**Background**

Data-centre technicians need to know the temperature of the air that servers draw in. Many rack power distribution units (PDUs) have a jack for an external sensor. We want to sell a plug-in air temperature probe on a cable for that jack. It will be fixed to a rack post or a perforated door, close to the server intakes. We mould cases and assemble small electronics, and expect to sell 20,000 probes a year.

**Goals**

- Read intake air within 1.5 °C from 5 to 50 °C, on a post or a perforated door.
- Reach 1.5 m from the PDU.
- Allow a swap while the rack runs, unplugging without a tool.
- Survive a caught cable: 20 N in any direction where the cable leaves the mounted sensing head, throughout five years of service.
- Cost us no more than 4 euros to make.

**Constraints**

- The sensing head, with its fixing, is at most 70 mm long, 18 mm wide and 12 mm high, so that rack doors close over it.
- It is fixed by one M6 cage-nut screw with a 12 mm head, or by a 4.8 mm cable tie.
- No opening into the head is wider than 2 mm, to keep out fingers and dropped M3 screws.
- The PDU's jack is six-position, six-contact (6P6C, TIA-1096). Pins 1 to 6 are data, return, clock, 5 V, return and alert. The bus is two-wire digital, without pull-ups in the PDU. The probe may draw 10 mA.
- The head's case meets UL 94 V-0. Rooms are dry.
- Our toolroom builds moulds of two halves only, with no sliding parts.

# The design

## What the tug and the door ask for

Two demands shape the head. It must be low enough for a closing door, and it hangs on one fixing while somebody pulls its cable. The worst pull is straight away from the post, because the whole head then acts as a lever on its fixing. A pull toward the post is carried by the post.

The sensor needs air, but no opening may exceed 2 mm. A perforated door can pass air right through the head; a solid post cannot.

## Laying out a head under 12 mm high

| Question | Options | Decision |
|---|---|---|
| Cable to head | Fixed cable, or a second jack in the head | Fixed. A modular plug is 6.6 mm high and its latch shoulders stand 2.65 mm below it. With a 2 mm roof and a 1.5 mm base 0.3 mm off the post, that makes 13 mm, over the limit. |
| Fixing | Tab in line with the head, or an ear beside it | In line. A 12 mm screw head beside a 15 mm body makes 27 mm, against 18 allowed. |
| Closure | Weld, screws or snap hooks | Weld. The board leaves only 0.4 mm at each side, so screw bosses would lengthen the head, and screws add parts and time. Hooks need undercuts, which suit two-half moulds badly. |
| Cable grip | Moulded teeth, or a boot moulded onto the cable | Teeth. They come free with the two case pieces; a boot needs another mould, loaded by hand with each cable. |

The head is 60 × 15 × 10 mm: a 14 mm tab and a 46 mm body. From the post up, the height is 0.3 mm of clearance, 1.5 of base, 1.7 of air, 1 of board, 3.5 of air and 2 of roof.

## A tab that is also the lever's root

The tab is one piece with the cover. Its hole is 7 mm at the top and 7.5 at the underside, so it clears the M6 screw and the tie. The hole's centre is 6.5 mm from the end, which leaves a 12 mm screw head 0.5 mm short of the root radius.

When the cable is pulled away from the post, the tab bears on its end and on the front edge of the screw head, 12.5 mm away.

- Force at the tab's end: 20 N × 47.5 / 12.5 = 76 N.
- Weakest section, beside the hole, 8.5 mm from the end: 76 × 8.5 = 646 Nmm on about 36 mm³, or 18 MPa.
- At the root: 20 × 47 = 940 Nmm on about 60 mm³, or 16 MPa.
- With a tie: it passes through the hole, so it holds the tab down at most 10 mm from its end. That gives 20 × 50 / 10 = 100 N at the end and 100 × 8.5 / 36 = 24 MPa beside the hole. That is the tie's best place: at the hole's middle it gives 20 × 53.5 = 1070 Nmm on about 31 mm³, or 35 MPa.
- Sideways, the same 1070 Nmm bends the tab across its width, on about 160 mm³: 7 MPa. It can also turn the head on its one fixing; whether screw or tie then stays tight has to be tested.

ABS yields at about 40 MPa at room temperature and, by my estimate, at about 30 MPa at 50 °C; the grade bought must confirm that. A 3.5 mm tab has only 17.5 mm³ beside the hole and would see 37 MPa under the screw and 49 MPa under a tie, so the tab is 5 mm thick. For a tie at the hole's middle, at 50 °C, even that is too thin. A screw head up to 5 mm high still ends level with the roof. The price is a longer cooling time in the mould, and faces that may sink a little.

## Getting air to the chip, and little else

Four slots, 1.5 × 10 mm at 3.2 mm pitch, open about 58 mm² in the roof. One wide window of that area would break the 2 mm limit. Shallow grooves, 0.4 mm deep, carry each slot's line over the top and down the sides. Four slots of 1.5 × 8 mm lie opposite in the base, so on a perforated door air can pass through, round the board's ends.

The board hangs from the cover, 1.7 mm above the base, to keep the sensor off the surface that faces the post. The program draws the board bare; on the real one, a digital temperature chip sits under the vents. Clamps against static, series resistors and pull-ups sit at the cable's end. Pull-ups of 4.7 kΩ on clock and data and 47 kΩ on alert draw 2 × 5/4700 + 5/47000 = 2.2 mA with all lines low, well inside the 10 mA allowance.

Two studs locate the board. One is 2 mm off centre, so the board fits one way only.

## Keeping the pull off the solder

The PDU's jack calls for a six-way modular plug, and flat telephone cable fits it directly. The cable is 6.6 × 2.3 mm and 1.65 m long, which leaves 0.15 m beyond the required reach for dressing it.

Three pairs of saw teeth grip the jacket. Facing tips stand 1.4 mm apart, so each bites 0.45 mm into the 0.7 mm jacket wall over the cores. The square faces meet the pull; the ramps face the exit. The last pair sits 1.5 mm lower, and the cable then climbs over a tongue on the base. This bend adds friction. The cores run in slack loops between the jacket's end and the board.

I estimate a hold of 90 N when new and 45 N once the PVC has relaxed. Both figures need a pull test.

Tolerances can take 0.15 mm from each bite. A 0.35 mm bite would hold 35 N on relaxed PVC, but only about 17 N with the 0.2 mm then left, below the 20 N asked. A 0.45 mm bite keeps 0.3 mm, which on the line between those two figures holds 17 + 18 × 0.1 / 0.15 = 29 N. At the other limit the tips close to 1.1 mm. The cores are 0.9 mm thick and rise about 0.1 mm across the last pair's tips, so they still pass.

## What each piece is made from

| Piece | Material | Process and what it asks |
|---|---|---|
| Cover | ABS V0 | Injection moulded in two halves. Walls are mostly 2 mm; vents, studs and teeth lie along the pull. The rear face has 3° of draft, where steel shuts on steel. |
| Base | ABS V0 | Injection moulded. All features rise from one side, so the other mould half is flat. |
| Board | FR4, 1 mm | Etched and drilled in panels, parts placed by machine on one side. Six 0.7 mm holes take the cores' bare ends. |
| Cable | PVC jacket, six 26 AWG cores | Bought by the reel, cut and stripped. |
| Plug, latch and contacts | Polycarbonate; gold-plated phosphor bronze | Bought as a standard item, because its shape needs side cores that our toolroom does not build. |

At 20,000 a year two simple moulds are worth cutting. The 4 euro aim argues against a special cable, a special plug and loose fasteners.

The base sits in a rebate with about 0.1 mm of play all round. A 0.35 mm ridge on the cover's shoulder melts under ultrasound and joins the two. The weld follows the rim except across the cable notch.

## Bench order

1. Solder the six cores into the tested board.
2. Lay the cover on its back. Lower the board onto the studs and the cable into the notch.
3. Form the stud ends into 3 mm heads with heat.
4. Press the base onto the cable and weld it.
5. Crimp the plug onto the free end, last.
6. Test continuity and compare the reading with a reference.

## Check against the brief

| Target | Verdict |
|---|---|
| Within 1.5 °C, 5 to 50 °C | To be tested. On a solid post in still air the reading leans toward the post's temperature. |
| 1.5 m reach | Met: 1.65 m of cable. |
| Swap while running, no tool to unplug | Met: a finger frees the latch. Releasing the head takes a screwdriver or cutters. |
| 20 N on the cable, any direction, five years | Missed, by estimate, at the cover's corners behind the tab, with the screw or a tie, and beside the hole with a tie at 50 °C. The cable's grip and the fixing's are to be tested; see below. |
| 4 euros | Not costed. Two slide-free moulds, standard cable and plug, and no loose fasteners serve it, but parts, moulds and labour must be priced before release. |
| 70 × 18 × 12 mm | Met: 60 × 15 × 10 mm. |
| M6 screw or 4.8 mm tie | Met: 7 mm hole, with room for the 12 mm head. |
| Openings up to 2 mm | Met: 1.5 mm at the widest. |
| Jack, pins and 10 mA | Met: 6P6C plug, six cores in pin order, and a rated draw of 6 mA, pull-ups included. |
| V-0 case, dry rooms | Met if the ABS grade bought holds V-0 at 0.9 mm, the cover's thinnest wall, where a groove passes the rebate. Nothing is sealed. |
| Two-half moulds | Met for both moulded pieces. |

The tug leaves two weak spots and two open tests:

- **Corners behind the tab:** local peaks at the rebate's corners are estimated at 45 to 65 MPa with a 3.5 mm tab. The 5 mm tab should ease them, but I have no figure for that, so I count them as above yield. The brief allows one fixing, so a second tie for the cable is no cure. Before release the corners must be made thicker and rounder, so that they stay below yield at 50 °C. Their shape and its peak stress have yet to be worked out, and the model that follows doesn't have them.
- **Beside the hole:** the tab must become thicker there, or the hole must be shaped to keep a tie at its front edge. Either way, the local peak at the hole's edge has to be worked out, for the screw too.
- **Teeth:** the 29 N left with every tolerance against them is an estimate for room temperature. Aged samples at both tolerance limits must settle it, pulled in 50 °C air, where the PVC is softer and holds less.
- **Fixing:** mounted heads must be tugged sideways, on the screw and on a tie, to show whether either works loose.

The welded head cannot be repaired. I accept that, since the whole probe is swapped.

design.py (build123d, millimetres) builds the pieces and their assembly, and ends with product, the parts list, where each made piece names the folder of its shop programs. Its other words: bodies: what moves as one, the first standing still; joins: how the copies of a body hold; joints: a tree, each at 0 in the pose drawn; flexible: thin and springy; stops: copies that meet at the end of a range; cables: drawn only; order: each copy with the way it comes from, and how far; show: about six seconds of the product at work; stands: false if it is held, hung or bolted down; mounted: what a wall, door or bench holds; set: formed after fitting; flexes: a piece that bends as the hinge; yearly: how many are made in a year; spec: the ratings, loads, sizes and flows of such a product; tools: tool points with their payload.

FILE: design.py
"""Air temperature probe for a rack PDU: a vented head on a flat six-core cable with a modular plug."""
from math import radians, sin, tan

from build123d import *


# Head: x runs from the tab's end to the cable, z up from the face that lies on the rack.
HEAD_L, HEAD_W, HEAD_H = 60, 15, 10
TAB_L, TAB_R = 14, 1  # one moulding with the cover's shell, rounded at its root and corners
TAB_T = 5
TAB_HOLE, HOLE_X = 7, 6.5  # clears the M6 cage-nut screw of a 19 inch rack, or a cable tie
NOSE_L, NOSE_DROP, TAIL_L, TAIL_DROP, EDGE_BEVEL = 4.5, 3, 2.5, 1.5, 0.7
VENTS, VENT_X, VENT_PITCH = 4, 31, 3.2
VENT_W, VENT_L, GROOVE_DEPTH = 1.5, 10, 0.4
WALL, PLAY, RIB_L, RIB_T, ROOT_R = 2, 0.1, 8, 1.1, 0.4
DRAFT, SHUT_DRAFT = 1, 3  # the steeper one where the mould's halves shut on each other
ROOF = HEAD_H - WALL

# The base lies in a rebate of the cover, clear of the rack, and is welded to its shoulder by ultrasound
SKIRT, BASE_Z, BASE_T = 1.3, 0.3, 1.5
SEAT_Z = BASE_Z + BASE_T
DIRECTOR_W, DIRECTOR_H, DIRECTOR_ANGLE = 0.5, 0.35, 60  # the ridge on the shoulder that melts into the seam

# The board hangs on two heat-staked studs of the cover; one is off centre, so that it fits one way only
BOARD_X, BOARD_Z = 19, 3.5
BOARD_L, BOARD_W, BOARD_T = 25, 10, 1
STUDS, STUD_RIBS = ((22, 2), (39.2, 0)), ((RIB_T, RIB_L), (3.4, RIB_T))
STUD_D, STUD_HOLE, STUD_PROUD = 1.5, 1.7, 2.4
STAKE_D, STAKE_H, STAKE_SLOPE = 3, 0.8, 30  # the head that the stud's end is formed into
WIRE_X, WIRE_PITCH, WIRE_HOLE = 42, 1.5, 0.7
BOARD_TOP, VOLTS = BOARD_Z + BOARD_T, 5

# Bought flat telephone cable, 1.65 m: six cores of 26 AWG in soft PVC (AWM 20251, 60 C, 150 V)
CABLE_W, CABLE_T, JACKET_LANES = 6.6, 2.3, 17
CORE_D, CORE_BEND, CORE_COLOURS = 0.9, 2, ("blue", "yellow", "green", "red", "black", "white")
RIDGE_H = 0.1  # along the middle of one face
CABLE_Z, JACKET_X = 5, 47.5  # its height in the head and where the jacket ends
# Three pairs of saw teeth bite nearly two thirds into the jacket's wall; the last pair is set low and bends the cable into a dog-leg
DOG_LEG, BITE, TOOTH_LAND = 1.5, 0.45, 0.5
GRIPS = ((49.5, CABLE_Z), (52, CABLE_Z), (55.3, CABLE_Z - DOG_LEG))
NOTCH_W, TONGUE_X = CABLE_W + 4 * PLAY, HEAD_L - 2 * PLAY

# 6P6C (RJ12) modular plug to TIA-1096: x points into the jack from the body's front, z from the latch side.
PLUG_W, PLUG_H, PLUG_REAR, PLUG_STEP, PLUG_R = 9.65, 6.6, -12.3, -0.8, 0.6
KEY_W, KEY_FRONT, KEY_TOP, KEY_DROP = 6.1, 1.3, 2.6, 1.2
LATCH_ROOT, SHOULDER, LATCH_END = -1, -5.89, -13.5
LATCH_T, TAIL_W, SHOULDER_H, LATCH_ANGLE, LATCH_SWING = 0.55, 3.25, 0.5, 11, 14.3
CONTACT_PITCH, BLADE_T, BLADE_L, BLADE_TOP, SLOT_FLOOR = 1.02, 0.35, 3.2, 6.02, 4.5
CORD_Z, CORD_END, FRONT_WALL = 3.2, -6, 0.4
WEDGE_X, WEDGE_L, WEDGE_PINCH, BAR_X, BAR_L, CRIMP_DEPTH = -9, 3.6, 0.2, -5.2, 0.8, 1
BLADE_X = -FRONT_WALL - BLADE_L / 2

HEAD_YAW, HEAD_ROLL, PLUG_ROLL = 28.5, 58, 288
LEAD_OUT = 12  # the cable leaves the head straight
HEAD = Pos(0, 0, HEAD_W / 2 * sin(radians(HEAD_ROLL))) * Rot(Z=HEAD_YAW) * Rot(X=HEAD_ROLL)
PLUG = Pos(35.2, -23.5, 4.6) * Rot(Z=-107.5) * Rot(Y=3) * Rot(X=PLUG_ROLL)
# The coil's control points from head to plug: x, y, z and the cable's roll (at 90 it stands on edge).
COIL = [
    (83, 37.5, 6.5, 85), (101.5, 37, 8.5, 85), (119.5, 24, 12.5, 75), (130.5, 3.5, 21, 85), (139, -25, 23, 100), (123.5, -48, 12.5, 70),
    (92.5, -46.5, 4.5, 60), (72.5, -30, 7, 70), (64, -10.5, 19, 90), (67, 12, 31, 105), (78.5, 41, 29.5, 120), (104, 59, 21.5, 140),
    (131, 42.5, 11, 105), (138, 0, 16.5, 110), (131, -31, 12, 100), (107.5, -41, 16, 105), (88, -32, 19, 110), (70.5, -22, 24.5, 115),
    (58.5, 4, 32, 95), (77, 45, 20.5, 85), (99.5, 49.5, 7, 80), (114.5, 42, 3.5, 75), (124, 29.5, 3, 70), (131, 14.5, 6.5, 65),
    (134, -19, 6, 90), (97, -39.5, 7.5, 55), (64.5, -24.5, 23, 85), (57.5, 7, 32, 100), (70, 35.5, 23.5, 85), (83, 49.5, 15.5, 85),
    (102, 53, 10, 90), (119, 43.5, 5.5, 80), (134, 21, 2, 85), (136, -25, 6, 75), (102, -42, 9.5, 80), (79.5, -37.5, 13, 85),
    (63.5, -22.5, 19, 90), (55.5, -0.5, 23.5, 95), (62, 26, 23, 90), (70, 47.5, 16, 110), (86.5, 62.5, 12, 130), (113, 64, 10, 105),
    (131.5, 34.5, 4, 90), (135.5, 7.5, 11.5, 130), (132, -23, 12.5, 90), (100.5, -37, 15.5, 90), (74.5, -17.5, 15, 85), (61.5, 12, 20, 95),
    (71, 33, 15.5, 85), (89.5, 42.5, 13, 95), (105.5, 39, 9, 80), (119, 26, 8.5, 60), (132.5, 4.5, 6.5, 65), (121, -25.5, 0, 60),
    (103, -21.5, 14.5, 110), (121, 2, 25.5, 220), (136, 15, 36, 220), (139, 35.5, 27.5, 265), (120.5, 40.5, 16.5, 295), (103.5, 30.5, 17, 305),
    (87, 23, 15, 305), (72, 17, 13, 310), (59.5, 9, 10.5, 300), (50, 1.5, 7.5, 300),
]
FORWARD, BACKWARD = (Align.MIN, Align.CENTER), (Align.MAX, Align.CENTER)


def row(pitch):
    """Places of the six ways across the cable, in the order of the plug's pins."""
    return [(2.5 - way) * pitch for way in range(6)]


def on_axis(*xs, z=0):
    return Locations([(x, 0, z) for x in xs])


def both_sides(y):
    return Locations((0, y), (0, -y))


def lean(height, draft=DRAFT):
    return height * tan(radians(draft))


def drafted_round(d, height, draft):
    return Solid.make_cone(d / 2, d / 2 - lean(height, draft), height)


def plan(inset, z=0):
    """The outline of the head behind its tab, an inset within the cover's walls."""
    with BuildSketch(Plane.XY.offset(z)) as outline, on_axis(TAB_L + inset):
        RectangleRounded(HEAD_L - TAB_L - 2 * inset, HEAD_W - 2 * inset, WALL + 2 * ROOT_R - inset, align=FORWARD)
    return outline.sketch


def vent_row(z, length):
    with BuildSketch(Plane.XY.offset(z)) as slots, on_axis(VENT_X), GridLocations(VENT_PITCH, 0, VENTS, 1):
        RectangleRounded(VENT_W, length, ROOT_R)
    return slots.sketch


def rib_roots(part, z):
    """The edges where ribs and studs stand on the flat at that height."""
    flats = part.faces().filter_by(Plane.XY).filter_by_position(Axis.Z, z - PLAY, z + PLAY)
    return [edge for flat in flats for wire in flat.inner_wires() if abs(wire.center().X - VENT_X) > VENTS * VENT_PITCH / 2 for edge in wire.edges()]


def teeth(side, root_z):
    """The upper (1) or lower (-1) saw teeth on their ribs: square to the pull, ramped toward the cable's exit."""
    ramp = RIB_T - TOOTH_LAND
    with BuildPart() as ribs:
        for x, z in GRIPS:
            tip = z + side * (CABLE_T / 2 - BITE)
            with BuildSketch(Plane((x, 0, tip), x_dir=(1, 0, 0), z_dir=(0, 0, side))):
                Rectangle(RIB_T, RIB_L)
            extrude(amount=abs(root_z - tip), taper=-DRAFT / 2)
            land = ribs.faces(Select.LAST).sort_by_distance((x, 0, tip))[0]
            chamfer(land.edges().sort_by(Axis.X)[-1], ramp)
    return ribs.part


def cover_outside():
    """The cover before it is hollowed: tab, nose and tail, bevels, four grooves over top and sides, and a vent in each."""
    with BuildPart() as groove_floor:
        with BuildSketch(), on_axis(VENT_X):
            Rectangle(HEAD_L, HEAD_W - 2 * GROOVE_DEPTH)
        extrude(amount=HEAD_H - GROOVE_DEPTH, taper=DRAFT)
        chamfer(groove_floor.edges().group_by(Axis.Z)[-1], EDGE_BEVEL - GROOVE_DEPTH / 2)
    with BuildPart() as grooves:
        extrude(vent_row(HEAD_H, HEAD_W + 1), amount=-HEAD_H, taper=DRAFT / 2)
        add(groove_floor.part, mode=Mode.SUBTRACT)
        extrude(vent_row(HEAD_H, VENT_L), amount=-WALL, taper=DRAFT / 2)
    nose_z, tail_z = HEAD_H - NOSE_DROP, HEAD_H - TAIL_DROP
    with BuildPart() as cover:
        with BuildSketch() as outline:
            Rectangle(HEAD_L, HEAD_W, align=FORWARD)
            fillet(outline.vertices().group_by(Axis.X)[0], TAB_R)
        extrude(amount=HEAD_H, taper=DRAFT)
        with BuildSketch(Plane.XZ) as side:
            Polygon((0, 0), (HEAD_L, 0), (HEAD_L - lean(tail_z, SHUT_DRAFT), tail_z), (HEAD_L - TAIL_L, HEAD_H), (TAB_L + NOSE_L, HEAD_H),
                    (TAB_L + lean(nose_z), nose_z), (TAB_L, TAB_T), (0, TAB_T), align=None)
            fillet(side.vertices().sort_by_distance((TAB_L, TAB_T))[0], TAB_R)
        extrude(amount=HEAD_W, both=True, mode=Mode.INTERSECT)
        upper = cover.edges().filter_by(lambda edge: edge.center().Z > TAB_T / 2 + PLAY)
        chamfer([e for e in upper if abs(e.center().Y) > 1 or e.center().X < 1], EDGE_BEVEL)
        add(grooves.part, mode=Mode.SUBTRACT)
    return cover.part


def make_cover(as_moulded=False):
    """The shell with its tab. As moulded, its studs are straight and the energy director stands on its shoulder."""
    with BuildPart() as room:
        extrude(plan(WALL), amount=ROOF, taper=DRAFT)
        with BuildSketch(Plane.XZ), Locations((TAB_L + NOSE_L + WALL / 4, ROOF)):
            Polygon((0, 0), (-NOSE_L, 0), (-NOSE_L, -NOSE_DROP), align=None)
        extrude(amount=HEAD_W, both=True, mode=Mode.SUBTRACT)
        fillet(room.edges().filter_by(lambda edge: edge.bounding_box().min.Z > 1), ROOT_R)
    with BuildPart() as cover:
        add(cover_outside())
        add(room.part, mode=Mode.SUBTRACT)
        with on_axis(HOLE_X):
            add(drafted_round(TAB_HOLE + 2 * lean(TAB_T, SHUT_DRAFT), TAB_T, SHUT_DRAFT), mode=Mode.SUBTRACT)
        # Rebate for the base
        extrude(plan(SKIRT), amount=SEAT_Z, taper=DRAFT, mode=Mode.SUBTRACT)
        if as_moulded:
            crest = (SKIRT + PLAY + WALL) / 2 + lean(SEAT_Z)
            extrude(plan(crest - DIRECTOR_W / 2, SEAT_Z) - plan(crest + DIRECTOR_W / 2, SEAT_Z), amount=-DIRECTOR_H, taper=DIRECTOR_ANGLE / 2)
        # Notch that guides the cable and takes the base's tongue
        with BuildSketch(Plane.YZ.offset(HEAD_L)) as notch:
            Trapezoid(NOTCH_W + 2 * lean(CABLE_Z), CABLE_Z + CABLE_T / 2 + RIDGE_H + PLAY, 90 - DRAFT, align=(Align.CENTER, Align.MIN))
            fillet(notch.vertices().group_by(Axis.Y)[-1], CABLE_T / 2)
        extrude(amount=-WALL - 2 * ROOT_R, mode=Mode.SUBTRACT)
        # Teeth for the cable, and the board's studs on their ribs
        add(teeth(1, ROOF))
        foot = BOARD_Z - STUD_PROUD if as_moulded else BOARD_Z
        for (x, y), rib in zip(STUDS, STUD_RIBS):
            with BuildSketch(Plane.XY.offset(BOARD_TOP)), on_axis(x):
                Rectangle(*rib)
            extrude(amount=ROOF - BOARD_TOP, taper=-DRAFT / 2)
            with Locations((x, y, foot)):
                add(drafted_round(STUD_D - 2 * lean(BOARD_Z - foot, DRAFT / 2), ROOF - foot, -DRAFT / 2))
                if not as_moulded:
                    add(drafted_round(STAKE_D, STAKE_H, STAKE_SLOPE), rotation=(180, 0, 0))
        fillet(rib_roots(cover.part, ROOF), ROOT_R)
    return cover.part


def make_base():
    # The plate that shuts the cover from below
    with BuildPart() as base:
        extrude(plan(SKIRT + PLAY, BASE_Z), amount=BASE_T, taper=DRAFT)
        # Vents opposite the cover's let air through the head
        extrude(vent_row(SEAT_Z, RIB_L), amount=-BASE_T, taper=DRAFT, mode=Mode.SUBTRACT)
        # Tongue that closes the notch under the cable
        with BuildSketch(Plane.XY.offset(BASE_Z)), on_axis(TONGUE_X):
            Rectangle(BASE_T, NOTCH_W - PLAY, align=BACKWARD)
        extrude(amount=CABLE_Z - CABLE_T / 2 - BASE_Z, taper=DRAFT)
        fillet(base.edges().group_by(Axis.Z)[-1].filter_by(Axis.Y), ROOT_R)
        add(teeth(-1, SEAT_Z))
        fillet(rib_roots(base.part, SEAT_Z), ROOT_R / 2)
    return base.part


def make_board():
    with BuildPart() as board:
        with BuildSketch():
            with on_axis(BOARD_X):
                Rectangle(BOARD_L, BOARD_W, align=FORWARD)
            with Locations(*STUDS):
                Circle(STUD_HOLE / 2, mode=Mode.SUBTRACT)
            with Locations([(WIRE_X, y) for y in row(WIRE_PITCH)]):
                Circle(WIRE_HOLE / 2, mode=Mode.SUBTRACT)
        extrude(amount=BOARD_T)
    return board.part


def make_plug():
    upright = (Align.CENTER, Align.CENTER, Align.MIN)
    with BuildPart() as plug:
        # Body, stepped back beside the nose that keys it
        with BuildSketch(Plane.XZ) as side:
            Polygon((PLUG_REAR, 0), (PLUG_STEP, 0), (PLUG_STEP, KEY_TOP), (0, KEY_TOP), (0, PLUG_H), (PLUG_REAR, PLUG_H), align=None)
            fillet(side.vertices().group_by(Axis.X)[-1].sort_by(Axis.Y)[-1], PLUG_R)
        extrude(amount=PLUG_W / 2, both=True)
        with BuildSketch(Plane.XZ) as nose:
            with Locations((LATCH_ROOT, -KEY_DROP)):
                Rectangle(KEY_FRONT - LATCH_ROOT, KEY_TOP + KEY_DROP, align=Align.MIN)
            fillet(nose.vertices().group_by(Axis.X)[-1].sort_by(Axis.Y)[0], PLUG_R)
        extrude(amount=KEY_W / 2, both=True)
        # Cord channel, narrowed where the wedge is crimped onto the jacket
        with BuildSketch(Plane.YZ.offset(CORD_END)), Locations((0, CORD_Z)):
            SlotOverall(CABLE_W, CABLE_T)
        extrude(amount=PLUG_REAR - CORD_END, mode=Mode.SUBTRACT)
        with BuildSketch(Plane.YZ.offset(WEDGE_X)), Locations((0, CORD_Z)):
            Rectangle(CABLE_W + 1, CABLE_T + 1)
            SlotOverall(CABLE_W - 2 * WEDGE_PINCH, CABLE_T - 2 * WEDGE_PINCH, mode=Mode.SUBTRACT)
        extrude(amount=WEDGE_L / 2, both=True)
        # Troughs for the cores, slots for the blades and for the jack's spring wires
        with BuildSketch(Plane.YZ.offset(CORD_END)), Locations([(y, CORD_Z) for y in row(CONTACT_PITCH)]):
            Circle((CORE_D + PLAY / 2) / 2)
        extrude(amount=-FRONT_WALL - CORD_END, mode=Mode.SUBTRACT)
        with Locations([(BLADE_X, y, CORD_Z) for y in row(CONTACT_PITCH)]):
            Box(BLADE_L, BLADE_T, PLUG_H, align=upright, mode=Mode.SUBTRACT)
        with Locations([(BLADE_X, y, SLOT_FLOOR) for y in row(CONTACT_PITCH)]):
            Box(BLADE_L + 2 * FRONT_WALL, BLADE_T + 2 * PLAY, PLUG_H, align=upright, mode=Mode.SUBTRACT)
        # Windows over the cord wedge and the core bar
        for x, length in ((WEDGE_X, WEDGE_L), (BAR_X, BAR_L)):
            with on_axis(x, z=PLUG_H - CRIMP_DEPTH):
                Box(length, CABLE_W, CRIMP_DEPTH, align=upright, mode=Mode.SUBTRACT)
    return plug.part


def make_latch():
    """The plug's latch: a wide leaf that rises to the shoulders, then a narrow tail for the finger."""
    def leaf(x, rise=0):
        return x, (x - LATCH_ROOT) * tan(radians(LATCH_ANGLE)) - KEY_DROP - rise

    with BuildPart() as latch:
        with BuildSketch(Plane.XZ):
            Polygon(leaf(LATCH_ROOT), leaf(LATCH_ROOT, -LATCH_T), leaf(LATCH_END, -LATCH_T), leaf(LATCH_END), leaf(LATCH_END + 2),
                    leaf(SHOULDER - 3, SHOULDER_H), leaf(SHOULDER + 1, SHOULDER_H), leaf(SHOULDER + 3), align=None)
        extrude(amount=KEY_W / 2, both=True)
        with BuildSketch(), on_axis(SHOULDER), both_sides((TAIL_W + KEY_W) / 2):
            Rectangle(-LATCH_END, KEY_W, align=BACKWARD)
        extrude(amount=-PLUG_H, mode=Mode.SUBTRACT)
    return latch.part


def make_blade():
    """A contact blade of the plug, with two tines that pierce its core."""
    half, top = BLADE_L / 2, BLADE_TOP - CORD_Z
    with BuildPart() as blade:
        with BuildSketch(Plane.XZ) as outline:
            Polygon((-half, CORE_D), (-half / 2, 0), (0, CORE_D), (half / 2, 0), (half, CORE_D), (half, top), (-half, top), align=None)
            fillet(outline.vertices().group_by(Axis.Y)[-1], PLUG_R)
        extrude(amount=BLADE_T / 2, both=True)
    return blade.part


if __name__ == "__main__":
    blade = make_blade()
    assembly = Compound(children=[
        HEAD * make_cover(),  # Cover-1
        HEAD * Pos(0, 0, BOARD_Z) * make_board(),  # Board-1
        HEAD * make_base(),  # Base-1
        PLUG * make_plug(),  # Plug-1
        PLUG * make_latch(),  # Plug latch-1
        *[PLUG * Pos(BLADE_X, y, CORD_Z) * blade for y in row(CONTACT_PITCH)],  # Plug contact
    ])


def at(place, *point):
    return list((place * Pos(*point)).position)


def way(place, *direction):
    return list((place * Pos(*direction)).position - place.position)


def lane(offset, lift=0):
    """Places and headings at an offset across the cable: through the head's teeth, then on a B-spline that runs straight within the plug."""
    gripped = [(Vector(at(HEAD, x, offset, z)), Vector(way(HEAD, 1, 0, 0))) for x, z in ((JACKET_X, CABLE_Z), *GRIPS[1:], (HEAD_L - BASE_T, CABLE_Z))]
    rows = [(*at(HEAD, HEAD_L + k * LEAD_OUT, 0, CABLE_Z), HEAD_ROLL) for k in range(-1, 2)] + COIL
    rows += [(*at(PLUG, CORD_END + k * (CORD_END - PLUG_REAR), 0, CORD_Z), PLUG_ROLL) for k in range(-2, 2)]
    middle, points = [Vector(r[:3]) for r in rows], []
    for before, here, after, (*_, roll) in zip(middle[:1] + middle, middle, middle[1:] + middle[-1:], rows):
        heading = (after - before).normalized()
        across = Vector(0, 0, 1).cross(heading).normalized().rotate(Axis(here, heading), roll)
        points.append(here + across * offset + heading.cross(across) * lift)
    return gripped + [((a + b * 4 + c) / 6, (c - a).normalized()) for a, b, c in zip(points, points[1:], points[2:])]


def strand(d, colour, route):
    return {"d": d, "finish": f"{colour} plastic", "through": [["probe", list(place), list(heading)] for place, heading in route]}


def core(colour, at_pad, in_jacket, at_blade):
    """One core: out of its hole in the board in a slack loop, through the jacket, to under its blade."""
    loop = [(at(HEAD, WIRE_X, at_pad, BOARD_TOP), way(HEAD, 0, 0, 1)),
            (at(HEAD, WIRE_X + CORE_BEND, (in_jacket + 3 * at_pad) / 4, BOARD_TOP + CORE_BEND), way(HEAD, 1, 0, 0))]
    trough = [(at(PLUG, x, at_blade, CORD_Z), way(PLUG, 1, 0, 0)) for x in (BAR_X + 1, -FRONT_WALL)]
    return strand(CORE_D, colour, loop + lane(in_jacket) + trough)


def jacket():
    # The flat jacket is filled across its width by round lanes, laid to and fro; one more stands out as the ridge
    lanes = [lane((CABLE_W - CABLE_T) * (k / (JACKET_LANES - 1) - 0.5)) for k in range(JACKET_LANES)] + [lane(0, RIDGE_H)]
    return strand(CABLE_T, "white", [(place, heading * (-1) ** k) for k, route in enumerate(lanes) for place, heading in route[::(-1) ** k]])


PLUG_NAME = "modular plug 6P6C (RJ12) for flat cable, gold-plated contacts, 1 A"

product = {
    "name": "PDU temperature probe",
    "yearly": 20000,
    "pieces": {
        "Base": {"folder": "base", "material": "ABS V0", "finish": "black plastic"},
        "Cover": {"folder": "cover", "material": "ABS V0", "finish": "black plastic", "set": True},
        "Board": {"folder": "board", "material": "FR4", "finish": "green plastic"},
        "Plug": {"bought": PLUG_NAME, "material": "PC", "finish": "clear", "grams": 0.8},
        "Plug latch": {"bought": PLUG_NAME, "material": "PC", "finish": "clear", "grams": 0.05, "flexible": True},  # one moulding with the plug's body
        "Plug contact": {"bought": PLUG_NAME, "material": "phosphor bronze", "finish": "gold", "grams": 0.02},
    },
    "bodies": {"probe": ["Cover-1"], "latch": ["Plug latch-1"]},
    # The cable is also soldered into the board, held by the teeth of cover and base, and crimped in the plug
    "joins": [["Cover-1", "Board-1", "stake"], ["Base-1", "Cover-1", "weld"]],  # heat stakes, and an ultrasonic weld
    # The latch bends along its length and springs back by itself
    "joints": [{"name": "latch", "type": "hinge", "on": "probe", "moves": "latch", "at": at(PLUG, LATCH_ROOT, 0, LATCH_T - KEY_DROP),
                "axis": way(PLUG, 0, 1, 0), "range": [0, LATCH_SWING], "flexes": "Plug latch-1"}],
    "stops": [{"joint": "latch", "at": LATCH_SWING, "between": ["Plug latch-1", "Plug-1"]}],
    "cables": [core(*ways) for ways in zip(CORE_COLOURS, row(WIRE_PITCH), row(CORE_D), row(CONTACT_PITCH))] + [jacket()],
    # The cover lies on its back; the board goes in with the cable soldered on and lying in the notch, and the plug is crimped last
    "order": [
        {"put": ["Cover-1"]},
        {"put": ["Board-1"], "from": way(HEAD, 0, 0, -1), "travel": 10},
        {"put": ["Base-1"], "from": way(HEAD, 0, 0, -1), "travel": 10},
        {"put": ["Plug-1", "Plug latch-1", *[f"Plug contact-{pin}" for pin in range(1, 7)]], "from": way(PLUG, 1, 0, 0), "travel": 10},
    ],
    "show": [{"move": {"latch": LATCH_SWING}, "seconds": 1.5}, {"move": {"latch": 0}, "seconds": 1.5}] * 2,
    "stands": False,
    "mounted": ["Cover-1"],  # in use its tab is screwed or tied to the rack
    "spec": {
        "volts": VOLTS, "watts": 0.03,
        "grams": 6,  # head and plug alone; with its cable the probe weighs about 42
        "mates": [["Plug-1", "RJ12 6P6C plug"]],
        "amps": {"Plug contact-4": 0.006},
        # A tug on the cable: along the head, sideways, and away from the rack
        "loads": [{"on": "Cover-1", "newtons": 20, "way": way(HEAD, *tug), "at": at(HEAD, HEAD_L, 0, CABLE_Z)} for tug in ((1, 0, 0), (0, 1, 0), (0, 0, 1))],
        "swap": {"pull": way(PLUG, -1, 0, 0), "grip": "Plug-1", "release": "latch", "tools": True},  # the plug needs none, the head's screw or tie does
    },
}
